I'm just back from the remote-handling contractor. They work manipulators in tanks and cells that people can't enter, and they build their own operator gear. They want a haptic hand controller: a small delta robot worn on the right forearm that follows the hand and pushes back on the palm. They need five a year, assembled and repaired by their own technicians. It's a mid-priced tool: cost matters, but feel comes first.

What they ask for:
- Push on the palm: 5.5 N in any direction for short pushes, 3.5 N held for long.
- Follow a hand moving at 1 m/s. The operator must always be able to overpower it, and a power cut must leave the arm free.
- Wrists lie 250 to 300 mm from the elbow hinge, with the palm's centre 60 to 70 mm beyond. The wrist may bend any way.
- Hand turns: 75° of twist, 80° of flexion and 45° of sideways bend, each way, also combined. End stops must bear a hard wrist effort of 2.75 N m.
- Palm movement read in steps of 0.1 mm or finer. Elbow angle and a finger trigger (10 N at most) are read too.
- At most 2.5 kg for everything worn, and nothing farther than 350 mm from the forearm's axis.
- Supply: 12 V, 60 W. Use is indoors and dry, at 10 to 30 °C.

It must fit what they already wear:
- A hinged elbow brace. Its forearm bar is 18 x 3 mm, 48 mm from the forearm's axis, with a notched slot 109 to 137.5 mm from the hinge. The 70 mm dial's cover sits on three M3 threads. They'd like the dial's whole range, 0 to 120°.
- A neoprene hand strap, 88 x 41 mm when worn, with a three-prong action-camera mount (3 mm fingers, M5 screw).
- A 93 g armband that already reports the upper arm's attitude.

## Design

**From the wrist back to the links**

The wrist sets the size. I measure z along the forearm from the plane of the motor axes and put that plane 70 mm in front of the elbow hinge. The wrist then lies at z = 180 to 230 mm and the palm's centre reaches 300. The hand's centre sits 25 mm beyond the hinges of the moving ring, so those hinges must reach 275.

Driving arms and rods of 140 mm would span that, but almost straight. The effective lever would be 140 × sin 22° = 52 mm, and 1 m/s would ask 1,100°/s of the motor. I take 160 mm for both. The smallest lever is now about 125 mm, with a short forearm and the palm fully to one side, so 1 / 0.125 = 8 rad/s, or 460°/s. At 180 mm it would also work, but the knees would stand farther out and weigh more on the hand. Motor axes and ring hinges both lie 97.5 mm from the axis. The arms work between about 25° and 82° from the forearm.

**Torque without a locked hand**

The worst lever for a force at the palm is about 217 mm, an estimate to confirm on the bench. So 5.5 N asks 5.5 × 0.217 = 1.2 N m of one drive. A coreless 22 mm, 12 V motor gives 14.6 mN m at its continuous 1.65 A. Through an 83:1 planetary head at 74 percent that is 0.9 N m, and at 2.4 A it is 1.3 N m. Any ratio under 76:1 would miss 1.2 N m at that current. A worm would give the torque in one stage, but the hand couldn't push it back. The gearhead bears about 1.5 N m, so resistors on each motor bridge limit the current to 2.4 A whatever the firmware does. There are no brakes.

The arm could hang straight on the gearhead's 4 mm shaft. Under its drive's own torque a leg pulls with up to 1.3 / 0.125 = 10 N, and from the middle of a 94 mm case that would tilt the shaft with about 0.5 N m. Instead the arm rises from a cross bar between two cranks, one at each end of the case. The motor crank takes the torque. The encoder crank runs in a 17 x 26 mm ball bearing in the case's mouth and carries the magnet, so the sensor reads the arm itself and not the play in the gears. The arm is 5 mm stainless 304, welded into a sleeve. Above the sleeve it bends with 1.3 × 129/160 = 1.05 N m, or 85 MPa; the leg's sideways pull brings that just under 100.

**Legs that keep the ring level**

Each leg has two 4 mm stainless rods with pivots 54 mm apart. A palm 70 mm off axis swings them asin(70/160) = 26°. Knee and ring hinge each hold a 6061 cross shaft in two 7 x 14 x 5 bearings. The forks run on 3 x 7 x 3 bearings with ground pins. One drilling jig sets all rod lengths, because unequal rods would tilt the ring.

**Three turns about one point**

A compact gimbal behind the hand would be lighter. But pushing 60 mm off the palm's centre, 5.5 N would wrench the wrist with 0.33 N m. So I nest a ring and two arcs round the hand, with inner radii of 110.5, 90 and 75 mm, and all three axes meet in the palm.

The order is sideways bend, twist, flexion. A twisted forearm enlarges the first angle: with 45° of bend at 75° of twist, it is atan(tan 45° / cos 75°) = 75.5°. That joint and the twist joint therefore stop at 85°, and flexion at 90°. The stop is a key on the hub in a groove of the joint's cup. At 2.75 N m it takes 2.75 / 0.0125 = 220 N, about 17 MPa on its 4.2 x 3 mm end.

**Five a year**

At this volume moulds make no sense. Rings, arcs, cases and brackets are filament-printed in ABS, which adapts to curved shapes and weighs well under half of aluminium. Bearing seats in the cases and barrels are bored afterwards. Joint cups, forks and cranks are milled from 6061, since they hold small bearings and threads. Shafts and pins are turned, flat caps laser-cut. The gearhead's screws tighten on steel spacers and the arcs' on aluminium bushes, not on plastic that creeps.

The base ring has a 140 mm bore, which leaves room for the brace and a printed flange on its bar. Two M4 screws, 28.5 mm apart, use the bar's own slot. A printed finger holds the elbow's sensor over a magnet on the hinge. The trigger is a lever on a sixth gimbal joint, with a grip screwed through the strap.

**Wires and power**

Eight 15-bit magnetic sensors read three drives, three gimbal joints, elbow and trigger. Two controllers sit on the base ring. Three gimbal ribbons are tied along leg A, with free loops at the joints; the trigger's hangs free beside leg B. Different kinds of lead have different plugs. A watchdog resets a hung controller and puts its bridges to sleep.

**Putting it together**

Flange and brace go into the base ring first. Each limb is built on the bench, from case to ring hinge. Limb A goes on, the hand end is screwed to it, and limbs B and C close the loops. Two set screws free a stirrup from its drive, the thumb screw frees strap and trigger, and the board covers come off with the leads plugged in.

**Check against the request**

- 5.5 N short push: not shown, since 1.2 of 1.3 N m leaves under a tenth on an estimated lever. That lever has to be worked out over the whole reach, and the push tested. Missed upward: there the links' weight alone takes 2.6 − 1.2 = 1.4 N m.
- 3.5 N held: 0.9 / 0.217 = 4.1 N on paper, but missed upward, where 1.4 + 3.5 × 0.217 = 2.2 N m must be held; heat in the ABS cases is to be tested.
- 1 m/s: met, 460 of 900°/s.
- Overpowered by hand, free without power: met in principle, with planetary heads and no brakes; the friction felt is to be tested. Against full current it's missed: that friction helps the motor, and the hand then needs about 0.0212 × 83 / 0.74 = 2.4 N m at the crank. The arm would reach about 180 of 304's 205 MPa, before the notch at its weld is counted, so its strength has to be worked out. And 2.4 N m is more than the gearhead's 1.5 N m, so a stronger gearhead must bear the load, at some cost in weight and price. Its life and the crank's hold on its shaft are to be tested too.
- Reach: met, with the arms inside their 10 to 85° range. Only the controller enforces that range when the device isn't worn, and without power nothing does, so the arms need hard stops.
- Hand turns: each alone is met, with 85° twist, 90° flexion and 85° at the sideways joint. All three combined: missed. At 75° of twist and 45° of bend the flexion joint already stands at 69°, which leaves only 21° of flexion to one side. That joint must turn 69 + 80 = 149° each way; whether the inner arc then clears the wrist has to be worked out. Stops: 17 MPa at the key, to be tested in print.
- Steps of 0.1 mm: met, 0.011° at 217 mm is 0.04 mm. Play in the joints is to be measured.
- Trigger: read, but its force is missed. The spring's 10.7 N × 17/25 is 7.3 N near the lever's tip, but × 17/15 it's 12 N in the middle of the finger's hollow. A softer spring must bring that under 10 N.
- Mass: about 2.2 kg with brace and armband, to be weighed.
- Room: met. The knee's axis stands out 97.5 + 160 sin 82° = 256 mm, and the whole stays under 300.
- Supply: met. 5.5 N at 1 m/s takes about 7 W through the gears, and three motors at 2.4 A lose 18 W. Full torque at full motor speed would exceed 60 W and open a fuse, so the firmware must cap the power.
- Elbow to 120°: missed. I set the dial's stop at 90°, because beyond it the upper arm meets motor case C. Its angle is read over those 90°. More would take motors farther from the elbow and new arm lengths, so I ask the buyer whether 90° will do.
- Their own brace, strap and armband: met. The brace needs no new holes, but the trigger's three screws pierce the strap.
- Indoors and dry: met; nothing is sealed. 10 to 30 °C: open until the motor cases are tested warm, at 30 °C.
- Five a year: suits these processes. Assembly and repair by their technicians: to be tried on the first device. Cost: not costed, which must be done before release.

The trade-off I like least is weight on the hand. The wearer carries the moving links; if the drives had to lift them as well as push 5.5 N, they'd need up to about 2.6 N m, twice what I allow. Upward pushes ask for just that, and for 2.2 N m when held, so stronger drives have to be worked out, within 2.5 kg and 60 W, no slower than 460°/s and still yielding to the hand. Overpowering those at full current takes about 2 × 2.4 = 4.8 N m, which would bend the 5 mm arms at about 360 MPa, so gearheads, cranks, cross bars and arms must all be sized for it.

**Open points**

Not yet in the model that follows:
- Drives, gearheads, cranks, cross bars and arms: hold up its release.
- Flexion joint: holds it up too.
- Softer trigger spring, hard stops for the arms: likewise.
- Elbow past 90°: the buyer's answer, which doesn't.

design.py (build123d, millimetres) builds the pieces and their assembly, and ends with product, the parts list, where each made piece names the folder of its shop programs. Its other words: bodies: what moves as one, the first standing still; joins: how the copies of a body hold; joints: a tree, each at 0 in the pose drawn; stops: copies that meet at the end of a range; loops: pins that close a linkage; springs: their two ends; cables: drawn only; order: each copy with the way it comes from, and how far; show: about six seconds of the product at work; stands: false if it is held, hung or bolted down; mounted: what a wall, door or bench holds; yearly: how many are made in a year; spec: the ratings, loads, sizes and flows of such a product; drives: what moves each axis; tools: tool points with their payload. Part 1 of 3:

FILE: design.py
"""Forearm-worn delta haptic interface: three driven translations, a passive three-axis gimbal, eight encoders.

Device frame: z along the forearm from the plane of the motor axes, x toward leg A and the brace.
"""

import math
from collections import defaultdict
from functools import cache

from build123d import *


# Delta
JOINT_R = 97.5  # motor axes and plate hinges from the forearm's axis
ARM_L = 160
ROD_L = 160
FOURBAR_W = 45
EYE_D = 9
PIVOT_Y = (FOURBAR_W + EYE_D) / 2
PALM_OFFSET = 25  # plate hinges to the gimbal's centre
LEGS = {"A": 0, "B": 120, "C": 240}
DRIVE_RANGE = (10, 85)  # arm from the forearm's axis

ELEVATION, LEAN = 98.2, 34
PLATE_AT = (-5, -47, 261)
DEVIATION, FLEXED = 26, 68
TWIST_MAX, FLEXION_MAX, TRIGGER_MAX = 85, 90, 20
DEVIATION_MAX = TWIST_MAX  # the wrist's own 45 grows to as much at this axis when the forearm is twisted
ELBOW_MAX = 90  # the dial goes to 120; its stop is set at a right angle, since beyond it the upper arm itself meets motor case C

# Fits and fasteners. Set screws, and machine screws in links that move, have a dry locking patch: liquid lockers craze ABS
PRINT_GAP = 0.15  # a side
END_FLOAT = 0.2  # keeps the tolerances of a housing from loading its two bearings against each other
LEAD_IN = 0.3
PITCH = {2: 0.4, 2.5: 0.45, 3: 0.5, 4: 0.7, 5: 0.8}
CLEAR = {2: 2.2, 2.2: 2.4, 2.5: 2.6, 2.9: 3.2, 3: 3.4, 4: 4.5, 5: 5.2}
SINK = {2: 4.2, 2.2: 4.6, 2.9: 6, 3: 6, 4: 7.6}  # counterbores
PILOT = {2.2: 1.7, 2.9: 2.3}  # thread-forming screws in ABS
INSERT_L = {3: 4, 4: 6}
DOWEL_TIGHT, DOWEL_EASY = 1.98, 2.02  # reamed for a 2 mm dowel
SPRING_PIN_D, ROD_PIN_D = 2, 1.5  # in drilled holes
MAGNET_D, MAGNET_H = 6, 2.5  # plastic-bonded, 0.55 T across its diameter
MAGNET_GAP = 3  # to the board's face: about 40 mT at the sensor, which wants 30 to 50

# Ball bearings 683, 687, 6803 and F688, with C3 play because both rings are pressed: bore, outside, width, inner ring's outside
FORK_BEARING = (3, 7, 3, 4.3)
BARREL_BEARING = (7, 14, 5, 9.3)
CRANK_BEARING = (17, 26, 5, 19.9)
JOINT_BEARING = (8, 16, 5, 10.6)
JOINT_FLANGE_D, JOINT_FLANGE_T = 18, 1.1
SHAFT_PRESS, SEAT_PRESS, ABS_PRESS = 0.005, 0.01, 0.03  # on a bearing's diameters: k5, N7, and tighter in ABS
WARM_PRESS = 0.08  # in a motor case, where it must outlast a rise of 35 K

# Rings and arcs: a flat band with a rib outside it
BAND_W, RIB_W = 20, 7
BASE_R, BASE_BAND_R, BASE_RIB_R = 70, 75, 84
RING_R, RING_BAND_R, RING_RIB_R = 110.5, 114.5, 124
OUTER_R, INNER_R, ARC_BAND_T, ARC_T, ARC_BLEND = 90, 75, 4, 10, 1.5
OUTER_TIES, INNER_TIES, TIE_SLOT_W, TIE_SLOT_H = (28, 60), (34, 62), 3.2, (0.2, 1.8)  # slots through the arcs' ribs

# Base ring
BASE_SCREW_R = 80
CASE_SCREW_ANGLES, CASE_PIN_ANGLES = (-20, 0, 20), (-10, 10)
BOSS_ANGLES = (60, 180, 300)
BOSS_D, BOSS_TIP_D, BOSS_SHOULDER_R, BOSS_TIP_R, BOSS_SEAT_R = 26, 16, 83, 89, 82.5
BOSS_RECESS_D, BOSS_RECESS_DEPTH = 17, 2
RIB_FLARE_W, RIB_FLARE_ANGLE, RIB_FLARE_END = 5, 19, (87, 7)

# Gearmotor: 22 mm planetary gearhead, M3 on a 17 mm circle, 4 mm flatted shaft
MOTOR_D, MOTOR_L, GEARHEAD_L = 22, 66, 32
MOTOR_PILOT_D, MOTOR_PILOT_H, MOTOR_SCREW_R = 10, 1.5, 8.5
SHAFT_D, SHAFT_L, SHAFT_FLAT, SHAFT_FLAT_L, SHAFT_INSIDE = 4, 14.5, 1.5, 10, 8

# Motor case, about the motor's axis: x outward, y along it
CASE_D, CASE_L, CASE_END_T, CASE_BORE = 32, 94, 3, 22.4
CASE_END, CASE_SEAT_D = CASE_L / 2, CRANK_BEARING[1] - WARM_PRESS
WEB_X, WEB_Y, WEB_ROOT, WEB_EDGE = -29, 32, (-4, 15.4), 1.2
CASE_PILOT_D, CASE_INSERT_Z = MOTOR_PILOT_D + 0.03, -9
SPACER_D, SPACER_BORE = 4.5, 3.2  # steel, pressed into the end wall: the face screws tighten on them, not on warm ABS
LEAD_WINDOW, LEAD_TURN, LEAD_TIES = (14, 20, 38), 45, (10, 42.5)  # width, from, to; turned outward, away from the upper arm
VENT_W, VENT_Y, VENT_TURNS = 4, (-36, 4), (-3, 22)  # under the motor
CARRIER_Y, CARRIER_D, CARRIER_T, CARRIER_H = 27, CASE_BORE - 2 * PRINT_GAP, 6, 10
CARRIER_SCREW_Z, CARRIER_SEAT_R, POST_D, POST_PILOT_DEPTH = 2.5, 13, 4.6, 5.6

# Stirrup: two cranks, cross bar, sleeve and arm
CRANK_L, CRANK_BOSS_D, CRANK_BOSS_H, CRANK_PIN_Z = 26.5, 8, 14, 9.5
MOTOR_CRANK_Y, MOTOR_CRANK_W, MOTOR_CRANK_T, MOTOR_CRANK_TAIL = -57, 9, 5, 5.5
MOTOR_HUB_D, MOTOR_HUB_L = 8.6, CASE_END_T - CASE_END - SHAFT_L + SHAFT_FLAT_L - MOTOR_CRANK_Y  # it stops on the end of the shaft's flat
MOTOR_BORE_D = SHAFT_D + 0.02
DROP_D, DROP_T, DROP_SHOULDER_D, DROP_SHOULDER_Z = 24, 3, 19.6, 3.5
DROP_Y = CASE_END + DROP_SHOULDER_Z
DROP_H, DROP_SPIGOT_D = DROP_SHOULDER_Z + CRANK_BEARING[2], CRANK_BEARING[0] + SHAFT_PRESS
DROP_RECESS_D, DROP_RECESS_DEPTH, DROP_HOLE_D = 16, 2.5, 6.1
HOLDER_L, HOLDER_W, HOLDER_T, HOLDER_SCREW_Y, HOLDER_TIP_Z = 15.4, 8, 1.5, 5.5, 7
BAR_HOLE_D, BAR_END_D, BAR_D, BAR_FLOAT = 5, 4.98, 5.96, 1.5  # one shoulder locates the motor crank, the other stands clear
BAR_GROOVE_D, BAR_GROOVE_W = 4, 2.5  # for the set screw of the encoder crank, which carries no torque
SLEEVE_D, SLEEVE_BORE, SLEEVE_L, SLEEVE_SEAT = 9, 6, 10, 3.5
ARM_D, ARM_HOLE_D = 5, 5.1  # TIG welded into the sleeve
ARM_FLAT, ARM_FLAT_L, SET_SCREW_L = 2, 5, 4  # the flat clocks the knee

# Knee and plate barrels, about their middle
BARREL_D, BARREL_L, BARREL_LIP_D, CAP_T, BARREL_SCREW_R = 23, 21, 11, 1.5, 9
BARREL_TOP, BARREL_PILOT_DEPTH = BARREL_L / 2 - CAP_T, 7
KNEE_SEAT_D, BRACKET_SEAT_D = BARREL_BEARING[1] - SEAT_PRESS, BARREL_BEARING[1] - ABS_PRESS
NOSE_L, NOSE_W, NOSE_TAPER, ARM_SEAT, NOSE_SCREW_X = 21, 8, 30, 10, 16
NOSE_SPOT_D, NOSE_SPOT_Y = 4, 5.5
CROSS_L, CROSS_COLLAR_D, CROSS_FLATS, CROSS_FLAT_FROM = 63, 9, 5, 18
CROSS_COLLAR_L = 2 * (BARREL_TOP - BARREL_BEARING[2]) - END_FLOAT
CROSS_SEAT_D, CROSS_END_D = BARREL_BEARING[0] + SHAFT_PRESS, 6.9  # the bearings slide over the ends to their seats

# Forks: x along the rod, z along the pivot. The socket and the inner cheek are one piece
FORK_W, FORK_GAP, FORK_CHEEK_T, FORK_BLEND = 8, 8, 4, 4.5
FORK_ROOT, FORK_CHEEK_L, FORK_L = 13, 32, 41
FORK_SCREWS, FORK_DOWEL_X, FORK_PIN_X = (17, 27), 22, 36.5
FORK_LIP_D, FORK_TAP_DEPTH, FORK_DOWEL_DEPTH = 5.6, 5.4, 3
CHEEK_TOP, CHEEK_SEAT_Z, DISC_D, DISC_SCREW_Y = 7.5, 5.5, 17, 5.8
DISC_TOP = CHEEK_TOP + FORK_BEARING[2]
DISC_RECESS_L, DISC_RECESS_W, DISC_RECESS_DEPTH = 16, 5, 0.5
PIN_HOLE_D, PIN_D, PIN_COLLAR_D, PIN_COLLAR_TOP = 4, 4.015, 4.5, CHEEK_TOP - END_FLOAT
PIN_END_D, FORK_SEAT_D = FORK_BEARING[0] + SHAFT_PRESS, FORK_BEARING[1] - SEAT_PRESS
ROD_D, ROD_HOLE_D, ROD_HOLE_END, ROD_PILOT_D, ROD_PILOT_END = 4, 4.02, 31.5, 3.8, 30.7  # reamed; a cross pin holds and clocks the rod

# Gimbal joint: z outward from the cup's underside, x through the cap's screws
CUP_D, CUP_H, CUP_RECESS_D, CUP_SCREW_R, CUP_TAP_DEPTH = 32, 10, 20, 13, 4.4
BEARINGS_TOP = 2 * JOINT_BEARING[2] - JOINT_FLANGE_T
CUP_WEB, CUP_SEAT_D, AXLE_D = BEARINGS_TOP - JOINT_FLANGE_T - END_FLOAT, JOINT_BEARING[1] - SEAT_PRESS, JOINT_BEARING[0] + SHAFT_PRESS
EAR_L, EAR_T, EAR_BLEND, EAR_SCREW_X, EAR_SCREW_Y, PAD_T = 26, 3.5, 6.5, 21, 6.5, 4
ARC_END, PAD_TOP, RIB_END_Z, EAR_NOTCH_W = CUP_D / 2 + 2 * PRINT_GAP, EAR_T + PAD_T, 13.5, 6.2
BUSH_D, BUSH_PLAY, BUSH_FLANGE_D, BUSH_FOOT, BUSH_TOP = 4, 0.03, 5.6, 2.7, PAD_TOP + 0.5  # a hollow dowel round each ear screw
STOP_R, STOP_GROOVE_W, STOP_GROOVE_DEPTH = 12.5, 5, 3.4
KEY_W, KEY_SPAN, KEY_TOP, KEY_PAD_W = 4.2, 30, 3, 11
HUB_D, HUB_TOP, HUB_FOOT, HUB_BORE, HUB_SQUEEZE = 19.5, -1.5, -7.7, 11, 0.02  # between the axle's head and the washer
SPOOL_D, SPOOL_SEAT_D, WASHER_BORE, WASHER_NOSE_D = 16, 16.5, 8.1, 10.4
AXLE_FOOT, AXLE_SHOULDER, AXLE_END, AXLE_KNURL_D, AXLE_THREAD, AXLE_TAP_DEPTH = -9.2, -2.5, 6.9, HUB_BORE + 0.06, 4, 7
KNOB_D, KNOB_FLATS, KNOB_FLATS_FROM = 10, 8, 9.5  # the screw that carries the magnet
KNOB_PILOT_D, KNOB_PILOT_Z, KNOB_RELIEF_D, KNOB_RELIEF_W, KNOB_TIP = 7.97, 7.4, 3, 1.3, 1.2
TALL_CAP_TOP, FLAT_CAP_TOP, CAP_ROOF, CAP_BORE, CAP_WINDOW_W = 21, 14, 1.4, 21.6, 14
TALL_CAP_SEAT, FLAT_CAP_SEAT, CAP_BOARD_Z = 18.8, 12.4, 15.5
RING_CUP, CROWN_CUP = (round(math.sqrt(r**2 - EAR_L**2) - EAR_T, 1) for r in (RING_R, OUTER_R))
END_CUP = INNER_R + ARC_T - TALL_CAP_TOP

# Encoder board
SENSOR_D, SENSOR_T, SENSOR_FLAT = 21, 1, 9
SENSOR_HOLES = ((-6, -5), (6, -5))
SENSOR_PLUG, SENSOR_SOCKET_W = (0, SENSOR_FLAT, -1.8), 13
MAGNET_TOP = CAP_BOARD_Z - SENSOR_T - MAGNET_GAP

# Plate brackets
RING_SCREW_R, BRACKET_TOP, BRACKET_PILOT_Z = 119.3, 9, -11
BRACKET_R, BRACKET_HEEL, BRACKET_WAIST, BRACKET_SCREW_ANGLES = 128, -20, 111, (-2.2, 2.2)
WIDE_R, WIDE_ANGLE, WIDE_SCREW_ANGLES = 130, 22.5, (-19.5, -14.5, 14.5, 19.5)
WIDE_FOOT, WIDE_FLANK_R, WIDE_BRIDGE_X, TONGUE_H, BRACKET_EDGE = -12, 10, 112, 1.5, 1
LUG_Z, LUG_SEAT_Z, LUG_SCREWS = (-27, -22), -25.3, ((120, -6), (120, 6))  # the bridge's barrel is screwed on, so that its forks can be fitted
BED_TURN = 45  # a ring half lies across the printer's bed

# Hand link, mount and strap, about the palm's centre: x through the back of the hand, y away from the thumb
HAND_BEND_Y, HAND_BEND_R, HAND_ARM_T, HAND_BLEND = 30, 31, 4.5, 5
HAND_DROP_Y, HAND_PAD_Y, HAND_PAD_X, HAND_PAD_Z = 22, 10, (35, 41), (-39, -24)
HAND_SCREWS = [(y, z) for y in (-16, 16) for z in (-28, -35)]
HAND_SEAT_X, MOUNT_X = 38.5, 28.5
LOOP_AT, LOOP_L, LOOP_W, LOOP_BAR = (42, -16), 52, 30, 6
# Action-camera mount: 3 mm fingers, R7.5 eyes, and a long M5 thumb screw, which draws out past the back of the arm
FINGER_T, FINGER_PITCH, FINGER_R, FINGER_AT = 3, 6.2, 7.5, (46, -11)
THUMB_STEM, THUMB_KNOB, THUMB_THREAD_L = (9, 20), (16, 12), 20  # diameter, length
NUT_FLATS, NUT_BOSS_D, NUT_BOSS_H = 8, 13, 3
FINGER_SPAN = FINGER_PITCH + FINGER_T / 2
STRAP_X, STRAP_THICK, STRAP_T = 2, 41, 2.5
STRAP_ROWS = ((-2, 88), (-22, 88), (-58, 74))  # height, width
STRAP_BACK, STRAP_PALM = STRAP_X + STRAP_THICK / 2, STRAP_X - STRAP_THICK / 2
THUMB_HOLE_D, THUMB_HOLE_AT = 36, (2, -20, -25)
BUCKLE_W, BUCKLE_T, BUCKLE_Z = 40, 4, (-47, -3)

# Trigger, about the palm's centre
TRIGGER_AT = (-14, -24, 40)
GRIP_W, GRIP_END, GRIP_EDGE = 20, 30, 5
GRIP_HOLLOW_X, GRIP_WALL = (-7.5, 4), 3
TAB_AT, TAB_D, TAB_UNDER_HEAD, STRAP_SQUEEZE = (9, -12.5), 22, 1.9, 0.2  # the grip's tab lies on the strap's palm side
BACKING_D, BACKING_T, BACKING_SCREW_R = 20, 2, 6.5
LEVER_L, LEVER_W, LEVER_UNDER = 30, 14.5, 5
SPRING_D, SPRING_WIRE, SPRING_L, SPRING_FREE, SPRING_COILS = 6, 0.6, 15, 21, 9
SPRING_R, SPRING_ANGLE, SPRING_SEAT_D, STUD_D, STUD_H, STOP_FACE = 17, 18, 7.5, (4.4, 3.4), 2.5, (22, 25)

# Board cases: x outward, y across
BOX_ANGLES = (60, 180)
BOX_X, BOX_W, BOX_Z, BOX_WALL, BOX_BACK_T, BOX_FLOOR_T = (70, 88), 66, (16, 84), 1.8, 2, 3
BOX_SLOT_X, BOX_SLOT = 78, (4, 51)
BOX_WINDOW_W, BOX_WINDOW_Z = 40, (22, 38)
FOOT_X, FOOT_Y, FOOT_ANGLE = 81, (15, 31), 17.5
COVER_SCREW_X, COVER_SCREW_Y, COVER_POST, COVER_PILOT_DEPTH = 83.6, 28.6, (6, 6, 9), 7
PCB_W, PCB_L, PCB_T, PCB_X, PCB_Z = 56, 58, 1.6, 75.2, 50
PCB_HOLES = [(x, y) for x in (-24.5, 24.5) for y in (-25.5, 25.5)]
PCB_SOCKETS = {"motor 1": (-13, -23), "supply": (0, -23), "motor 2": (13, -23),
               "encoder 1": (-13.3, -15), "encoder 2": (0, -15), "encoder 3": (13.3, -15),
               "bus out": (-12, 25.8), "encoder 4": (0, 25.8), "bus in": (12, 25.8)}

# Brace, its flange and the elbow encoder. The brace is used as sold: the flange is screwed through the length slot of its forearm bar,
# and the magnet plate takes the place of its hinge cover, on that cover's three threads
SHOE_T, SHOE_EAR_T, ROOT_X, ROOT_W = 5, 8, 52, 46
POST_X, POST_ROWS, POST_EDGE = 43, ((29, 65, 32), (117, 56, 25)), 2  # height, outer face, width
ELBOW_Z, BRACE_X, BRACE_BAR_L, BRACE_BAR_W, BRACE_BAR_T = -70, 48, 152, 18, 3
NOTCHES, NOTCH_D, NOTCH_NECK = (109, 118.5, 128, 137.5), 7, 5  # the length slot, the same in both bars
BRACE_BAR_TOP, BRACE_SCREW_Z = ELBOW_Z + BRACE_BAR_L, (ELBOW_Z + NOTCHES[0], ELBOW_Z + NOTCHES[-1])
BRACE_WASHER, BRACE_SINK_D = (4.3, 12, 1.6), 12.6  # bore, outside, thickness
DIAL_D, DIAL_X, DIAL_HUB_D, DIAL_STOP_R, DIAL_STOP_D = 70, (55.2, 61), 10, 20, 5
DIAL_BUTTONS, DIAL_BUTTON, DIAL_KNOB_R, DIAL_KNOB_D = (-105, 50), (6, 9, 4), 21, 7
UPPER_X, UPPER_ROOT_D, UPPER_NECK_D = 52, 56, 26
CUFF_R, CUFF_T, CUFF_SPAN, CUFF_AXIS_X, CUFF_STRAP_W = 55, 5, (60, 96), -2, 25
SHELL_T, SHELL_WAIST, SHELL_WING, SHELL_LOOP_ANGLE, RIVET_D = 1.5, (12, 24), (26, 46), 33, 4  # waist: half width, length; wing: from, to
FOREARM_R, FOREARM_SPAN, TONGUE_TOP, TONGUE_ANGLES = 49, (-28, 25), 57, (195, 265)
BAND_R, BAND_AT, POD_L, POD_T, POD_WIDTHS = 54, (136, 0, -3), 47, 10, (28, 20, 20, 28, 20, 20, 28, 20)
PLATE_X, PLATE_HUB_D, PLATE_PAD_FROM, PLATE_STEP = (62, 66), 40, 36.5, (11, 17, 0.6)
PLATE_SCREWS, PLATE_NOSE_X, PLATE_NOSE_D = ((42, -8), (42, 8), (52, 0)), 43, 30
SUPPORT_X, SUPPORT_FOOT_X, SUPPORT_FOOT_T, SUPPORT_SEAT_Z, SUPPORT_NECK_W, SUPPORT_FRAME = (70, 75.5), 58, 5, -13.5, 15, 24
SUPPORT_SCREWS, SUPPORT_WINDOW_W, SUPPORT_WINDOW_Z = ((63, -7), (63, 7)), 9, (ELBOW_Z + 1, ELBOW_Z + 23)

# Harness
RIBBON_PITCH, RIBBON_WAYS, BUS_D = 1.27, 5, 2.5  # 28 AWG, 0.9 over the insulation
CORE_D, CORE_PITCH = 1.7, 3  # 0.75 mm2, for motors and supply
BUNDLE_D, TIE_W, TIE_T = 7.4, 2.5, 0.8
ARM_TIES, ROD_TIES = (45, 85, 122), (58, 100)
RING_TIES, RING_TIE_AT = (89, 150.5, 206.5), (73, -14)  # strain relief for the supply and bus leads
UPPER_TIES = (210.5, 277)  # turned over: they keep two ribbons on top of the ring, out of the elbow's way
LUG_LIFT, LUG_FOOT, LUG_REACH, BRIDGE_LUG_ANGLE, GRIP_LUG_Y = 4.6, (2.3, 4.3), (ROD_D + BUNDLE_D) / 2, 9, 36
SUPPLY_PLUG_SIZE, BUS_PLUG_SIZE = (8, 6, 22, 2), (8, 4, 18, 3)  # width, height, length, ways: neither fits the other's mate

X, Y, Z = Vector(1, 0, 0), Vector(0, 1, 0), Vector(0, 0, 1)
UP = (Align.CENTER, Align.CENTER, Align.MIN)
CUT, KEEP = Mode.SUBTRACT, Mode.INTERSECT


# ---------------------------------------------------------------- features

def frame(origin=(0, 0, 0), z=Z, x=None):
    return Plane(origin, x_dir=x, z_dir=z).location


def polar(r, angle):
    return r * math.cos(math.radians(angle)), r * math.sin(math.radians(angle))


def radial(r, angle, side=1):
    """A frame on a circle about Z: z outward, x along the circle."""
    return Rot(0, 0, angle) * frame((r, 0, 0), X, side * Y)


def disc(d, z0, z1, at=(0, 0), mode=Mode.ADD):
    with Locations((*at, min(z0, z1))):
        Cylinder(d / 2, abs(z1 - z0), align=UP, mode=mode)


def block(xs, ys, zs, mode=Mode.ADD):
    with Locations([(min(xs), min(ys), min(zs))]):
        Box(*(abs(b - a) for a, b in (xs, ys, zs)), align=Align.MIN, mode=mode)


def about(width, middle=0):
    return middle - width / 2, middle + width / 2


def tapped(d, depth):
    """A blind thread, down from the current locations, in its deeper core hole."""
    disc(d, 0, -depth, mode=CUT)
    disc(d - PITCH[d], 0, -depth - 2 * PITCH[d], mode=CUT)


def counterbored(d, depth, above=15):
    """A screw's clearance hole, down from the face that its head bears on."""
    disc(CLEAR[d], 0, -depth, mode=CUT)
    disc(SINK[d], 0, above, mode=CUT)


def insert_seat(d, beyond):
    disc(d + 1, 0, -INSERT_L[d], mode=CUT)
    disc(CLEAR[d], 0, -INSERT_L[d] - beyond, mode=CUT)


def rim(part, d, z):
    """The circular edges of that diameter at that height."""
    return [e for e in part.edges().filter_by(GeomType.CIRCLE) if abs(2 * e.radius - d) < 1e-3 and abs(e.center().Z - z) < 1e-3]


def drop(big, small, length):
    """Two circles along x and the tangents between them."""
    slope = math.degrees(math.acos((big - small) / 2 / length))
    (ax, ay), (bx, by) = polar(big / 2, slope), polar(small / 2, slope)
    with BuildSketch() as sketch:
        Circle(big / 2)
        with Locations((length, 0)):
            Circle(small / 2)
        Polygon((ax, -ay), (length + bx, -by), (length + bx, by), (ax, ay), align=None)
    return sketch.sketch


def ribbed_section(inner, band, rib, blend=0):
    """The section of a ring or arc."""
    with BuildSketch(Plane.XZ) as sketch:
        with Locations(((inner + band) / 2, 0)):
            RectangleRounded(band - inner, BAND_W, 0.8)
        with Locations(((inner + rib) / 2, 0)):
            RectangleRounded(rib - inner, RIB_W, 1.5)
        if blend:
            fillet([v for v in sketch.vertices() if math.isclose(v.X, band) and math.isclose(abs(v.Y), RIB_W / 2)], blend)
    return sketch.sketch


def sector(r0, r1, zs, angles, mode=Mode.ADD):
    with BuildSketch(Plane.XZ.rotated((0, 0, angles[0]))) as sketch:
        with Locations(((r0 + r1) / 2, sum(zs) / 2)):
            Rectangle(r1 - r0, zs[1] - zs[0])
    revolve(sketch.sketch, Axis.Z, angles[1] - angles[0], mode=mode)


def curved_slot(r, width, start, end):
    with BuildSketch() as sketch:
        SlotArc(Edge.make_circle(r, start_angle=start, end_angle=end), width)
    return sketch.sketch


def stop_groove(middle, swing):
    """The angles of a groove's end centres, such that the stop key meets its ends at that swing."""
    half = swing + KEY_SPAN / 2 - math.degrees((STOP_GROOVE_W - KEY_W) / 2 / STOP_R)
    return middle - half, middle + half


def ear_pad(place, band_r):
    """Ends an arc beside a joint cup, on a flat pad for the cup's ear."""
    with BuildSketch(Plane(place * Rot(90, 0, 0))) as pad:
        with Locations((0, -place.position.length)):
            Circle(band_r - 1)
        with Locations((ARC_END, EAR_T)):
            Rectangle(2 * EAR_L, CUP_D, align=(Align.MIN, Align.MIN), mode=KEEP)
    extrude(pad.sketch, BAND_W / 2, both=True)
    with Locations(place):
        block((-1, ARC_END), about(2 * BAND_W), (-CUP_H, CUP_D), CUT)
        block((0, EAR_L + PRINT_GAP), about(2 * BAND_W), (0, EAR_T), CUT)
        for side in (-1, 1):
            disc(BUSH_D, EAR_T, PAD_TOP, (EAR_SCREW_X, side * EAR_SCREW_Y), CUT)
            disc(EAR_NOTCH_W, PAD_TOP, CUP_D, (EAR_SCREW_X, side * EAR_SCREW_Y), CUT)
            block(about(EAR_NOTCH_W, EAR_SCREW_X), (side * EAR_SCREW_Y, side * BAND_W), (PAD_TOP, CUP_D), CUT)


def arc_end(place, inner_r):
    """An ear pad, toward which the rib runs out."""
    ear_pad(place, inner_r + ARC_BAND_T)
    with Locations(place):
        block((0, 2 * EAR_L), about(2 * BAND_W), (RIB_END_Z, CUP_D), CUT)


def on_band(inner_r, angle, side=1):
    """A frame on an arc's band: x outward, y across it, z along it."""
    return Rot(0, 0, angle) * frame((inner_r + ARC_BAND_T, 0, 0), -side * Y, X)


def tie_slots(inner_r, angles):
    with Locations(*[on_band(inner_r, a) for a in angles]):
        block(TIE_SLOT_H, about(BAND_W), about(TIE_SLOT_W), CUT)


def tie_lug(place):
    """A post on two feet, against which a tie draws the leads"""
    with Locations(place):
        disc(ROD_D, -LUG_FOOT[1], LUG_FOOT[1])
        for side in (-1, 1):
            block(about(ROD_D), (-LUG_LIFT - 3, 0), [side * z for z in LUG_FOOT])


def axle_hub(place, stop=True):
    """A link's hub with its stop key, faced to length between the axle's head and the washer"""
    if stop:
        with BuildSketch(Plane(place).offset(HUB_FOOT)) as pad:
            Circle(STOP_R + STOP_GROOVE_W / 2)
            Rectangle(CUP_D, KEY_PAD_W, align=(Align.MIN, Align.CENTER), mode=KEEP)
        extrude(pad.sketch, HUB_TOP - HUB_FOOT)
        key = curved_slot(STOP_R, KEY_W, *about(KEY_SPAN)).moved(place * Pos(0, 0, HUB_TOP))
        extrude(key, KEY_TOP - HUB_TOP, dir=Plane(place).z_dir)
    with Locations(place):
        disc(HUB_D, HUB_FOOT, HUB_TOP)
        disc(HUB_BORE, HUB_FOOT, HUB_TOP, mode=CUT)
        disc(SPOOL_SEAT_D, AXLE_SHOULDER + HUB_SQUEEZE, HUB_TOP, mode=CUT)
        disc(SPOOL_SEAT_D, HUB_FOOT - BAND_W, HUB_FOOT, mode=CUT)


def rib_room(outer_r, at=(0, 0)):
    """A clasp's slot. The screws bear on the rib itself and draw it onto the lower jaw; the upper jaw stands clear."""
    disc(2 * (outer_r + 2 * PRINT_GAP), -RIB_W / 2, RIB_W / 2 + 2 * PRINT_GAP, at, CUT)


def bearing_seat(d, floor, mouth):
    disc(d, floor, mouth, mode=CUT)
    with Locations((0, 0, mouth - LEAD_IN)):
        Cone(d / 2, d / 2 + LEAD_IN, LEAD_IN, align=UP, mode=CUT)


def barrel_bore(seat_d):
    """Seat for two bearings, on a lip that touches the outer ring only"""
    bearing_seat(seat_d, -BARREL_TOP, BARREL_TOP)
    disc(BARREL_LIP_D, -BARREL_L, 0, mode=CUT)


# ---------------------------------------------------------------- base and drives

def rib_flare():
    """The rib rises toward a boss on the x axis."""
    root = polar(BASE_RIB_R - LEAD_IN, RIB_FLARE_ANGLE)
    with BuildSketch() as flare:
        with BuildLine():
            TangentArc(root, RIB_FLARE_END, tangent=polar(1, RIB_FLARE_ANGLE - 90))
            Polyline(RIB_FLARE_END, (RIB_FLARE_END[0], 0), (BASE_SCREW_R, 0), polar(BASE_SCREW_R, RIB_FLARE_ANGLE), root)
        make_face()
        mirror(about=Plane.XZ)
    return flare.sketch


@cache
def make_base_ring():
    flare = rib_flare()
    with BuildPart() as ring:
        revolve(ribbed_section(BASE_R, BASE_BAND_R, BASE_RIB_R), Axis.Z)
        for angle in BOSS_ANGLES:
            extrude(flare.rotate(Axis.Z, angle), RIB_FLARE_W / 2, both=True)
        bosses = [radial(0, angle) for angle in BOSS_ANGLES]
        with Locations(*bosses):
            disc(BOSS_D, BASE_R + LEAD_IN, BOSS_SHOULDER_R)
            with Locations((0, 0, BOSS_SHOULDER_R)):
                Cone(BOSS_D / 2, BOSS_TIP_D / 2, BOSS_TIP_R - BOSS_SHOULDER_R, align=UP)
            disc(BOSS_RECESS_D, BASE_R - BOSS_RECESS_DEPTH, BASE_R + BOSS_RECESS_DEPTH, mode=CUT)
            with Locations((0, 0, BOSS_SEAT_R)):
                counterbored(4, BOSS_SEAT_R - BASE_R)
        screws = [leg + a for leg in LEGS.values() for a in CASE_SCREW_ANGLES] + [box + a for box in BOX_ANGLES for a in (-FOOT_ANGLE, FOOT_ANGLE)]
        with Locations(*[polar(BASE_SCREW_R, a) for a in screws]):
            Hole(CLEAR[3] / 2)
        with Locations(*[polar(BASE_SCREW_R, leg + a) for leg in LEGS.values() for a in CASE_PIN_ANGLES]):
            Hole(SPRING_PIN_D / 2)
    return ring.part


def on_rib(angle):
    """A point of the base ring's screw circle, seen from a motor's axis."""
    x, y = polar(BASE_SCREW_R, angle)
    return x - JOINT_R, y


LEADS = Rot(0, -LEAD_TURN, 0)
CASE_LUGS = [LEADS * frame((LUG_REACH, y, -CASE_D / 2 - LUG_LIFT), -Y, -X) for y in LEAD_TIES]
CARRIER_BOARD = Pos(0, 0, CARRIER_H) * Rot(0, 0, -LEAD_TURN)


@cache
def make_motor_case():
    along = frame(z=Y, x=X)
    with BuildPart() as case:
        with BuildSketch(Plane.XZ):
            Polygon((WEB_X, -BAND_W / 2), (WEB_ROOT[0], -WEB_ROOT[1]), WEB_ROOT, (WEB_X, BAND_W / 2), align=None)
        extrude(amount=CASE_END, both=True)
        with BuildSketch():
            Polygon((WEB_X, -WEB_Y), (-CASE_D / 3, -CASE_END), (0, -CASE_END), (0, CASE_END), (-CASE_D / 3, CASE_END), (WEB_X, WEB_Y), align=None)
            with Locations((-JOINT_R, 0)):
                Circle(BASE_BAND_R, mode=CUT)
        extrude(amount=CASE_D, both=True, mode=KEEP)
        slants = [face for face in case.faces().filter_by(GeomType.PLANE) if 0.5 < abs(face.normal_at().Y) < 0.9]
        chamfer([edge for face in slants for edge in face.edges().filter_by(Axis.Z, reverse=True)], WEB_EDGE)
        for lug in CASE_LUGS:
            tie_lug(lug)
        with Locations(along):
            disc(CASE_D, -CASE_END, CASE_END)
            disc(CASE_BORE, CASE_END_T - CASE_END, CASE_END, mode=CUT)
            bearing_seat(CASE_SEAT_D, CASE_END - CRANK_BEARING[2], CASE_END)
            disc(CASE_PILOT_D, -CASE_END, 0, mode=CUT)
            with PolarLocations(MOTOR_SCREW_R, 3):
                disc(SPACER_D, -CASE_END, CASE_END_T - CASE_END, mode=CUT)
        rib_room(BASE_RIB_R, (-JOINT_R, 0))
        with Locations(*[on_rib(a) for a in CASE_SCREW_ANGLES]):
            disc(SINK[3], 0, CASE_D / 2, mode=CUT)
            with Locations(frame((0, 0, CASE_INSERT_Z), -Z)):
                insert_seat(3, RIB_W / 2)
                disc(SINK[3], 0, CASE_D / 2, mode=CUT)
        with Locations(*[on_rib(a) for a in CASE_PIN_ANGLES]):
            Hole(SPRING_PIN_D / 2)
        with Locations((0, CARRIER_Y + CARRIER_SCREW_Z, CARRIER_SEAT_R)):
            counterbored(2.2, CARRIER_SEAT_R)
        with Locations(LEADS):
            block(about(LEAD_WINDOW[0]), LEAD_WINDOW[1:], (-CASE_D, 0), CUT)
        with Locations(*[Rot(0, -turn, 0) for turn in VENT_TURNS]):
            block(about(VENT_W), VENT_Y, (-CASE_D, 0), CUT)
    return case.part


@cache
def make_encoder_carrier():
    with BuildPart() as carrier:
        disc(CARRIER_D, 0, CARRIER_T)
        chamfer(carrier.edges().filter_by(GeomType.CIRCLE), 2 * LEAD_IN)
        with Locations(*[CARRIER_BOARD * Pos(hole) for hole in SENSOR_HOLES]):
            disc(POST_D, CARRIER_T - CARRIER_H - 1, 0)
            disc(PILOT[2.2], -POST_PILOT_DEPTH, 0, mode=CUT)
        with Locations(frame((0, -CARRIER_D / 2, CARRIER_SCREW_Z), -Y)):
            disc(PILOT[2.2], 0, -CARRIER_T, mode=CUT)
    return carrier.part


CRANK_CROSS_HOLE = frame((CRANK_L, 0, CRANK_PIN_Z), Y)


def crank_boss():
    """The boss that takes the cross bar."""
    disc(CRANK_BOSS_D, 0, CRANK_BOSS_H, (CRANK_L, 0))
    disc(BAR_HOLE_D, 0, CRANK_BOSS_H, (CRANK_L, 0), CUT)


def motor_crank_outline():
    behind = MOTOR_CRANK_TAIL - MOTOR_CRANK_W / 2
    return drop(MOTOR_CRANK_W, MOTOR_CRANK_W, CRANK_L + behind).moved(Pos(-behind, 0))


@cache
def make_motor_crank():
    outline = motor_crank_outline()
    with BuildPart() as crank:
        extrude(outline, MOTOR_CRANK_T)
        disc(MOTOR_HUB_D, 0, MOTOR_HUB_L)
        crank_boss()
        with BuildSketch():
            Circle(MOTOR_BORE_D / 2)
            with Locations((SHAFT_FLAT + SHAFT_D / 2, 0)):
                Rectangle(SHAFT_D, SHAFT_D, mode=CUT)
        extrude(amount=MOTOR_HUB_L, mode=CUT)
        with Locations(CRANK_CROSS_HOLE):
            disc(SPRING_PIN_D, *about(2 * CRANK_BOSS_D), mode=CUT)
        with Locations(frame((0, 0, MOTOR_CRANK_T / 2), -X)):
            disc(3, 0, MOTOR_CRANK_W, mode=CUT)
        chamfer(rim(crank, BAR_HOLE_D, CRANK_BOSS_H) + rim(crank, BAR_HOLE_D, 0), LEAD_IN)
    return crank.part


def encoder_crank_outline():
    return drop(DROP_D, MOTOR_CRANK_W, CRANK_L)


@cache
def make_encoder_crank():
    outline = encoder_crank_outline()
    with BuildPart() as crank:
        extrude(outline, DROP_T)
        disc(DROP_SHOULDER_D, DROP_T, DROP_SHOULDER_Z)
        disc(DROP_SPIGOT_D, DROP_SHOULDER_Z, DROP_H)
        crank_boss()
        with Locations(CRANK_CROSS_HOLE):
            disc(2, 0, CRANK_BOSS_D, mode=CUT)
        disc(DROP_RECESS_D, 0, DROP_RECESS_DEPTH, mode=CUT)
        Hole(DROP_HOLE_D / 2)
        with GridLocations(0, 2 * HOLDER_SCREW_Y, 1, 2):
            Hole(2 / 2)
        chamfer(rim(crank, BAR_HOLE_D, CRANK_BOSS_H) + rim(crank, BAR_HOLE_D, 0) + rim(crank, DROP_SPIGOT_D, DROP_H), LEAD_IN)
    return crank.part


@cache
def make_magnet_holder():
    with BuildPart() as holder:
        with BuildSketch(Plane.XY.offset(DROP_RECESS_DEPTH)):
            SlotOverall(HOLDER_L, HOLDER_W, rotation=90)
            with GridLocations(0, 2 * HOLDER_SCREW_Y, 1, 2):
                Circle(CLEAR[2] / 2, mode=CUT)
        extrude(amount=-HOLDER_T)
        disc(DROP_HOLE_D - 2 * PRINT_GAP, DROP_RECESS_DEPTH, HOLDER_TIP_Z)
    return holder.part


BAR_PINS, BAR_GROOVE = (MOTOR_CRANK_Y + CRANK_PIN_Z, 0), about(BAR_GROOVE_W, DROP_Y - CRANK_PIN_Z)
BAR_SHOULDERS = (MOTOR_CRANK_Y + CRANK_BOSS_H, DROP_Y - CRANK_BOSS_H - BAR_FLOAT)


@cache
def make_cross_bar():
    with BuildPart() as bar:
        disc(BAR_END_D, MOTOR_CRANK_Y, DROP_Y)
        chamfer(bar.edges().filter_by(GeomType.CIRCLE), LEAD_IN)
        disc(BAR_D, *BAR_SHOULDERS)
        sector(BAR_GROOVE_D / 2, BAR_D, BAR_GROOVE, (0, 360), CUT)
        with Locations(*[frame((0, 0, z), X) for z in BAR_PINS]):
            Hole(SPRING_PIN_D / 2)
    return bar.part


@cache
def make_arm_sleeve():
    with BuildPart() as sleeve:
        disc(SLEEVE_D, *about(SLEEVE_L))
        Hole(SLEEVE_BORE / 2)
        chamfer(sleeve.edges().filter_by(GeomType.CIRCLE), LEAD_IN)
        with Locations(frame(z=X)):
            Hole(SPRING_PIN_D / 2)
        with Locations(frame(z=-Y)):
            disc(ARM_HOLE_D, SLEEVE_SEAT, SLEEVE_D, mode=CUT)
    return sleeve.part


ARM_ROD_L = ARM_L - CRANK_L - SLEEVE_SEAT - ARM_SEAT
ARM_FLAT_Z = ARM_ROD_L + ARM_SEAT - NOSE_SCREW_X
LINK_ROD_L = ROD_L - 2 * FORK_CHEEK_L
ROD_PINS = (FORK_PIN_X - FORK_CHEEK_L, ROD_L - FORK_PIN_X - FORK_CHEEK_L)


@cache
def make_arm():
    with BuildPart() as arm:
        disc(ARM_D, 0, ARM_ROD_L)
        chamfer(arm.edges().filter_by(GeomType.CIRCLE), LEAD_IN)
        block((ARM_FLAT, ARM_D), about(ARM_D), about(ARM_FLAT_L, ARM_FLAT_Z), CUT)
    return arm.part


# ---------------------------------------------------------------- legs

@cache
def make_rod():
    with BuildPart() as rod:
        disc(ROD_D, 0, LINK_ROD_L)
        chamfer(rod.edges().filter_by(GeomType.CIRCLE), LEAD_IN)
        with Locations(*[frame((0, 0, z), X) for z in ROD_PINS]):
            Hole(ROD_PIN_D / 2)
    return rod.part


def knee_outline():
    reach = math.hypot(NOSE_L, NOSE_W / 2)
    x, y = polar(BARREL_D / 2, math.degrees(math.atan2(NOSE_W / 2, NOSE_L) + math.acos(BARREL_D / 2 / reach)))
    with BuildSketch() as sketch:
        Circle(BARREL_D / 2)
        Polygon((x, -y), (NOSE_L, -NOSE_W / 2), (NOSE_L, NOSE_W / 2), (x, y), align=None)
    return sketch.sketch


@cache
def make_knee_barrel():
    outline = knee_outline()
    spread = NOSE_W / 2 + NOSE_L * math.tan(math.radians(NOSE_TAPER))
    with BuildPart() as knee:
        extrude(outline.moved(Pos(0, 0, BARREL_TOP)), -(BARREL_L - CAP_T))
        with BuildSketch(Plane.XZ):
            for side in (-1, 1):
                Polygon(*[(NOSE_L, side * NOSE_W / 2), (NOSE_L, side * spread), (0, side * spread)][::side], align=None)
        extrude(amount=BARREL_D, both=True, mode=CUT)
        barrel_bore(KNEE_SEAT_D)
        with Locations(*[(0, y, BARREL_TOP) for y in (-BARREL_SCREW_R, BARREL_SCREW_R)]):
            tapped(2, FORK_TAP_DEPTH)
        with Locations(frame(z=X)):
            disc(ARM_HOLE_D, ARM_SEAT, NOSE_L, mode=CUT)
        with Locations(frame((NOSE_SCREW_X, 0, 0), -Y)):
            disc(3, 0, NOSE_SPOT_Y, mode=CUT)
            disc(NOSE_SPOT_D, NOSE_SPOT_Y, BARREL_D, mode=CUT)
    return knee.part


def cap_outline(d, hole_d, screw_r, screw):
    with BuildSketch() as sketch:
        Circle(d / 2)
        Circle(hole_d / 2, mode=CUT)
        with GridLocations(0, 2 * screw_r, 1, 2):
            Circle(CLEAR[screw] / 2, mode=CUT)
    return sketch.sketch


@cache
def make_barrel_cap():
    outline = cap_outline(BARREL_D, BARREL_LIP_D, BARREL_SCREW_R, 2.2)
    with BuildPart() as cap:
        extrude(outline, CAP_T)
    return cap.part


@cache
def make_fork_cap():
    outline = cap_outline(DISC_D, FORK_LIP_D, DISC_SCREW_Y, 2)
    with BuildPart() as cap:
        extrude(outline, CAP_T)
        with BuildSketch(Plane.XY.offset(CAP_T)):
            SlotOverall(DISC_RECESS_L, DISC_RECESS_W, rotation=90)
        extrude(amount=-DISC_RECESS_DEPTH, mode=CUT)
    return cap.part


@cache
def make_cross_shaft():
    with BuildPart() as shaft:
        disc(CROSS_END_D, *about(CROSS_L))
        chamfer(shaft.edges().filter_by(GeomType.CIRCLE), LEAD_IN)
        disc(CROSS_SEAT_D, -BARREL_TOP, BARREL_TOP)
        disc(CROSS_COLLAR_D, *about(CROSS_COLLAR_L))
        for side in (-1, 1):
            for end in (-1, 1):
                block((side * CROSS_FLATS / 2, side * CROSS_FLATS), about(CROSS_COLLAR_D), (end * CROSS_FLAT_FROM, end * CROSS_L), CUT)
        with Locations(*[frame((0, 0, z), X) for z in (-PIVOT_Y, PIVOT_Y)]):
            Hole(PIN_HOLE_D / 2)
    return shaft.part


PIN_FOOT = -FORK_GAP / 2 - FORK_BEARING[2]


@cache
def make_pivot_pin():
    with BuildPart() as pin:
        disc(PIN_END_D, PIN_FOOT, DISC_TOP)
        chamfer(pin.edges().filter_by(GeomType.CIRCLE), LEAD_IN)
        disc(PIN_D, -FORK_GAP / 2, CROSS_FLATS / 2)
        chamfer(rim(pin, PIN_D, -FORK_GAP / 2), LEAD_IN / 2)
        disc(PIN_COLLAR_D, CROSS_FLATS / 2, PIN_COLLAR_TOP)
    return pin.part


def fork_outline(length):
    with BuildSketch() as sketch:
        Circle(EYE_D / 2)
        Rectangle(length, FORK_W, align=(Align.MIN, Align.CENTER))
        fillet([v for v in sketch.vertices() if 0 < v.X < EYE_D / 2], FORK_BLEND)
    return sketch.sketch


FORK_FOOT = -FORK_GAP / 2 - FORK_CHEEK_T


@cache
def make_fork():
    outline = fork_outline(FORK_L)
    with BuildPart() as fork:
        extrude(outline.moved(Pos(0, 0, FORK_FOOT)), FORK_CHEEK_T + FORK_GAP)
        block((-EYE_D, FORK_ROOT), about(2 * EYE_D), about(FORK_GAP), CUT)
        block((FORK_CHEEK_L, FORK_L), about(2 * EYE_D), (FORK_FOOT, -FORK_GAP / 2), CUT)
        bearing_seat(FORK_SEAT_D, PIN_FOOT, -FORK_GAP / 2)
        Hole(FORK_LIP_D / 2)
        with Locations(*[(x, 0, FORK_GAP / 2) for x in FORK_SCREWS]):
            tapped(2, FORK_TAP_DEPTH)
        disc(DOWEL_TIGHT, FORK_FOOT, FORK_GAP / 2, (FORK_DOWEL_X, 0), CUT)
        disc(ROD_PIN_D, *about(FORK_GAP), (FORK_PIN_X, 0), CUT)
        with Locations(frame(z=X)):
            bearing_seat(ROD_HOLE_D, ROD_HOLE_END, FORK_L)
            disc(ROD_PILOT_D, ROD_PILOT_END, FORK_L, mode=CUT)
    return fork.part


@cache
def make_fork_cheek():
    outline = fork_outline(FORK_CHEEK_L)
    with BuildPart() as cheek:
        extrude(outline.moved(Pos(0, 0, FORK_GAP / 2)), CHEEK_TOP - FORK_GAP / 2)
        disc(DISC_D, CHEEK_TOP, DISC_TOP)
        bearing_seat(FORK_SEAT_D, CHEEK_TOP, DISC_TOP)
        Hole(FORK_LIP_D / 2)
        with GridLocations(0, 2 * DISC_SCREW_Y, 1, 2):
            Hole(2 / 2)
        with Locations(*[(x, 0, CHEEK_SEAT_Z) for x in FORK_SCREWS]):
            counterbored(2, CHEEK_SEAT_Z)
        with Locations((FORK_DOWEL_X, 0)):
            Hole(DOWEL_EASY / 2)
    return cheek.part


# ---------------------------------------------------------------- moving ring

PLATE_BARREL = frame((JOINT_R, 0, -PALM_OFFSET), Y, -Z)
BRIDGE_LUG = Rot(0, 0, BRIDGE_LUG_ANGLE) * frame((WIDE_R + LUG_LIFT, 0, 0), -Z, Y)


def bracket_side():
    """A bracket from the side: the clasp on the ring, and the arm under it to the barrel."""
    under = -BAND_W / 2 - 2 * PRINT_GAP
    crown = polar(BARREL_D / 2, 105)
    with BuildSketch(Plane.XZ) as sketch:
        Polygon((RING_R, under), (JOINT_R + crown[0], crown[1] - PALM_OFFSET), (JOINT_R, -PALM_OFFSET - BARREL_D / 4),
                (BRACKET_WAIST, BRACKET_HEEL), (BRACKET_R, BRACKET_HEEL), (BRACKET_R, BRACKET_TOP), (RING_R, BRACKET_TOP), align=None)
        fillet([v for v in sketch.vertices() if v.X > RING_RIB_R], 4)
        with Locations((JOINT_R, -PALM_OFFSET)):
            Circle(BARREL_D / 2)
    return sketch.sketch


def ring_clasp(screw_angles):
    """Room for the ring, and the screws through its rib."""
    disc(2 * RING_BAND_R, -BAND_W / 2 - 2 * PRINT_GAP, BAND_W, mode=CUT)
    rib_room(RING_RIB_R)
    with Locations(*[polar(RING_SCREW_R, a) for a in screw_angles]):
        disc(SINK[2.9], 0, BRACKET_TOP, mode=CUT)
        disc(PILOT[2.9], 0, BRACKET_PILOT_Z, mode=CUT)


def tongue(height):
    """The vee that lines the bridge's barrel up with the bridge"""
    with BuildSketch(Plane.YZ.offset(WIDE_BRIDGE_X - TONGUE_H)) as sketch:
        Polygon((-height, LUG_Z[1]), (height, LUG_Z[1]), (0, LUG_Z[1] + height), align=None)
    return sketch.sketch


def plate_barrel_bore():
    with Locations(PLATE_BARREL):
        block(about(2 * BARREL_D), about(BARREL_D + 1), (BARREL_TOP, BARREL_L), CUT)
        barrel_bore(BRACKET_SEAT_D)
        with GridLocations(0, 2 * BARREL_SCREW_R, 1, 2):
            disc(PILOT[2.2], BARREL_TOP - BARREL_PILOT_DEPTH, BARREL_TOP, mode=CUT)


def cup_room():
    """Room for the ring's sensed joint."""
    with Locations(frame(z=X, x=Y)):
        disc(2 * ARC_END, 0, 2 * WIDE_R, mode=CUT)
        block(about(2 * ARC_END), (0, BAND_W), (0, 2 * WIDE_R), CUT)


@cache
def make_plate_bracket():
    side = bracket_side()
    with BuildPart() as bracket:
        extrude(side, BARREL_L / 2, both=True)
        chamfer([edge for flank in bracket.faces().filter_by(Axis.Y) for edge in flank.edges() if edge.center().X > RING_BAND_R], BRACKET_EDGE)
        ring_clasp(BRACKET_SCREW_ANGLES)
        plate_barrel_bore()
    return bracket.part

@cache
def make_ring_bridge():
    with BuildPart() as bridge:
        sector(WIDE_BRIDGE_X, WIDE_R, (LUG_Z[1], BRACKET_TOP), (-WIDE_ANGLE, WIDE_ANGLE))
        chamfer(bridge.faces().filter_by(GeomType.CYLINDER).sort_by(SortBy.AREA)[-1].edges().sort_by(Axis.Z)[1:], BRACKET_EDGE)
        tie_lug(BRIDGE_LUG)
        with BuildSketch(Plane.YZ):
            with Locations((0, WIDE_FOOT - WIDE_R / 2)):
                with GridLocations(BARREL_L + WIDE_R, 0, 2, 1):
                    RectangleRounded(WIDE_R, WIDE_R, WIDE_FLANK_R)
        extrude(amount=2 * WIDE_R, mode=CUT)
        ring_clasp(WIDE_SCREW_ANGLES)
        cup_room()
        block((0, RING_CUP + BUSH_TOP + 3), about(2 * EAR_L + 1), about(BAND_W + 4 * PRINT_GAP), CUT)
        extrude(tongue(TONGUE_H + PRINT_GAP), WIDE_R, mode=CUT)
        with Locations(*LUG_SCREWS):
            disc(PILOT[2.9], LUG_Z[1], 0, mode=CUT)
    return bridge.part


@cache
def make_bridge_barrel():
    belly = polar(BARREL_D / 2, -62)
    with BuildPart() as barrel:
        with BuildSketch(Plane.XZ):
            Polygon((JOINT_R, LUG_Z[1]), (JOINT_R + belly[0], belly[1] - PALM_OFFSET), (WIDE_BRIDGE_X + 3, LUG_Z[0]),
                    (BRACKET_R, LUG_Z[0]), (BRACKET_R, LUG_Z[1]), align=None)
            with Locations((JOINT_R, -PALM_OFFSET)):
                Circle(BARREL_D / 2)
        extrude(amount=BARREL_L / 2, both=True)
        extrude(tongue(TONGUE_H), BRACKET_R - WIDE_BRIDGE_X)
        plate_barrel_bore()
        cup_room()
        with Locations(*[frame((x, y, LUG_SEAT_Z), -Z) for x, y in LUG_SCREWS]):
            counterbored(2.9, LUG_Z[1] - LUG_SEAT_Z)
    return barrel.part


RING_PADS = (radial(RING_CUP, -BED_TURN), radial(RING_CUP, 180 - BED_TURN, -1))


@cache
def make_ring_half():
    section = ribbed_section(RING_R, RING_BAND_R, RING_RIB_R)
    screws = [a for a in WIDE_SCREW_ANGLES if a > 0] + [LEGS["B"] + a for a in BRACKET_SCREW_ANGLES]
    with BuildPart() as half:
        revolve(section.rotate(Axis.Z, -BED_TURN), Axis.Z, 180)
        for pad in RING_PADS:
            ear_pad(pad, RING_BAND_R)
        chamfer([half.edges().filter_by(Axis.Z).sort_by(axis)[0] for axis in (Axis.X, Axis.Y)], 2 * LEAD_IN)
        with Locations(*[polar(RING_SCREW_R, a - BED_TURN) for a in screws]):
            Hole(CLEAR[2.9] / 2)
    return half.part


# ---------------------------------------------------------------- gimbal

def cup_outline(ear_angles):
    with BuildSketch() as sketch:
        with Locations(Rot(0, 0, ear_angles[0])):
            Circle(CUP_D / 2)
        for angle in ear_angles:
            Rectangle(EAR_L, BAND_W, rotation=angle, align=(Align.MIN, Align.CENTER))
        corner = math.sqrt((CUP_D / 2) ** 2 - (BAND_W / 2) ** 2)
        roots = [Vector(corner, y).rotate(Axis.Z, a) for a in ear_angles for y in about(BAND_W)]
        fillet([v for v in sketch.vertices() if any((Vector(v) - root).length < 0.01 for root in roots)], EAR_BLEND)
        fillet([v for v in sketch.vertices() if Vector(v).length > EAR_L], 1)
    return sketch.sketch


def ear_holes(ear_angles):
    return [tuple(Vector(EAR_SCREW_X, y).rotate(Axis.Z, a))[:2] for a in ear_angles for y in (-EAR_SCREW_Y, EAR_SCREW_Y)]


def joint_cup(ear_angles, groove):
    outline = cup_outline(ear_angles)
    with BuildPart() as cup:
        extrude(outline, EAR_T)
        with Locations(Rot(0, 0, ear_angles[0])):
            disc(CUP_D, EAR_T, CUP_H)
        disc(CUP_RECESS_D, CUP_WEB, CUP_H, mode=CUT)
        Hole(CUP_SEAT_D / 2)
        chamfer(rim(cup, CUP_SEAT_D, 0) + rim(cup, CUP_SEAT_D, CUP_WEB), LEAD_IN)
        with Locations(*[(x, 0, CUP_H) for x in (-CUP_SCREW_R, CUP_SCREW_R)]):
            tapped(2, CUP_TAP_DEPTH)
        with Locations(*ear_holes(ear_angles)):
            Hole(2.5 / 2)
            disc(BUSH_D, BUSH_FOOT, EAR_T, mode=CUT)
        extrude(curved_slot(STOP_R, STOP_GROOVE_W, *groove), STOP_GROOVE_DEPTH, dir=Z, mode=CUT)
    return cup.part


CUP_EARS, CUP_GROOVE = (0, 180), stop_groove(90, TWIST_MAX)
END_CUP_EARS, END_CUP_GROOVE = (90,), stop_groove(180, FLEXION_MAX)


@cache
def make_joint_cup():
    return joint_cup(CUP_EARS, CUP_GROOVE)


@cache
def make_end_cup():
    return joint_cup(END_CUP_EARS, END_CUP_GROOVE)


@cache
def make_ear_bush():
    """Pressed through the arc's pad and down into the ear: it locates the arc, and the screw tightens on metal."""
    with BuildPart() as bush:
        disc(BUSH_D - BUSH_PLAY, BUSH_FOOT, EAR_T)
        chamfer(rim(bush, BUSH_D - BUSH_PLAY, BUSH_FOOT), LEAD_IN / 2)
        disc(BUSH_D + ABS_PRESS, EAR_T, PAD_TOP)
        disc(BUSH_FLANGE_D, PAD_TOP, BUSH_TOP)
        Hole(CLEAR[2.5] / 2)
    return bush.part


@cache
def make_joint_axle():
    """Its knurl is pressed into the link's hub. Head and washer take the hub's tilt: 9 MPa at the peak wrist torque."""
    with BuildPart() as axle:
        disc(SPOOL_D, AXLE_FOOT, HUB_FOOT)
        disc(AXLE_KNURL_D, HUB_FOOT, AXLE_SHOULDER)
        disc(AXLE_D, AXLE_SHOULDER, AXLE_END)
        chamfer(rim(axle, SPOOL_D, AXLE_FOOT) + rim(axle, AXLE_KNURL_D, AXLE_SHOULDER) + rim(axle, AXLE_D, AXLE_END), LEAD_IN)
        with Locations((0, 0, AXLE_END)):
            tapped(AXLE_THREAD, AXLE_TAP_DEPTH)
    return axle.part


@cache
def make_hub_washer():
    """Lies on the axle's shoulder; its nose touches the inner ring only."""
    with BuildPart() as washer:
        disc(SPOOL_D, AXLE_SHOULDER, HUB_TOP)
        disc(WASHER_NOSE_D, HUB_TOP, -JOINT_FLANGE_T)
        Hole(WASHER_BORE / 2)
    return washer.part


KNOB_POCKET_D, KNOB_THREAD_TOP = MAGNET_D + 0.1, KNOB_PILOT_Z - KNOB_RELIEF_W


@cache
def make_magnet_screw():
    """Draws inner rings and washer onto the axle's shoulder, all metal; its pilot in the upper bearing centres the magnet."""
    with BuildPart() as screw:
        disc(AXLE_THREAD, KNOB_TIP, KNOB_THREAD_TOP)
        disc(KNOB_RELIEF_D, KNOB_THREAD_TOP, KNOB_PILOT_Z)
        disc(KNOB_PILOT_D, KNOB_PILOT_Z, BEARINGS_TOP)
        disc(KNOB_D, BEARINGS_TOP, MAGNET_TOP)
        chamfer(rim(screw, AXLE_THREAD, KNOB_TIP) + rim(screw, KNOB_PILOT_D, KNOB_PILOT_Z) + rim(screw, KNOB_D, MAGNET_TOP), LEAD_IN)
        for side in (-1, 1):
            block(about(KNOB_D), (side * KNOB_FLATS / 2, side * KNOB_D), (KNOB_FLATS_FROM, MAGNET_TOP), CUT)
        disc(KNOB_POCKET_D, MAGNET_TOP - MAGNET_H, MAGNET_TOP, mode=CUT)
    return screw.part


def cap_shell(cap, top, seat):
    disc(CUP_D, CUP_H, top)
    chamfer(rim(cap, CUP_D, top), 2 * LEAD_IN)
    disc(CUP_RECESS_D, CUP_H, top - CAP_ROOF, mode=CUT)
    with Locations(*[(x, 0, seat) for x in (-CUP_SCREW_R, CUP_SCREW_R)]):
        counterbored(2, seat)


@cache
def make_encoder_cap():
    with BuildPart() as cap:
        cap_shell(cap, TALL_CAP_TOP, TALL_CAP_SEAT)
        disc(CAP_BORE, CUP_H, CAP_BOARD_Z, mode=CUT)
        block(about(CAP_WINDOW_W), (0, CUP_D), (CAP_BOARD_Z - 2 * SENSOR_T, TALL_CAP_TOP - CAP_ROOF), CUT)
        with Locations(*SENSOR_HOLES):
            disc(POST_D, CAP_BOARD_Z, TALL_CAP_TOP)
            Hole(PILOT[2.2] / 2)
    return cap.part


@cache
def make_idler_cap():
    with BuildPart() as cap:
        cap_shell(cap, FLAT_CAP_TOP, FLAT_CAP_SEAT)
    return cap.part


OUTER_HUB, INNER_HUB, HAND_HUB, LEVER_HUB = radial(RING_CUP, 0), radial(CROWN_CUP, 90, -1), frame((0, END_CUP, 0), Y, X), frame(x=Y)
OUTER_PAD, INNER_PADS = radial(CROWN_CUP, 90, -1), (radial(END_CUP, 0), radial(END_CUP, 180, -1))


@cache
def make_outer_arc():
    section = ribbed_section(OUTER_R, OUTER_R + ARC_BAND_T, OUTER_R + ARC_T, ARC_BLEND)
    with BuildPart() as arc:
        revolve(section, Axis.Z, 90)
        with Locations(radial(0, 0)):
            disc(HUB_D, OUTER_R, RING_CUP + HUB_FOOT)
        arc_end(OUTER_PAD, OUTER_R)
        tie_slots(OUTER_R, OUTER_TIES)
        axle_hub(OUTER_HUB)
    return arc.part
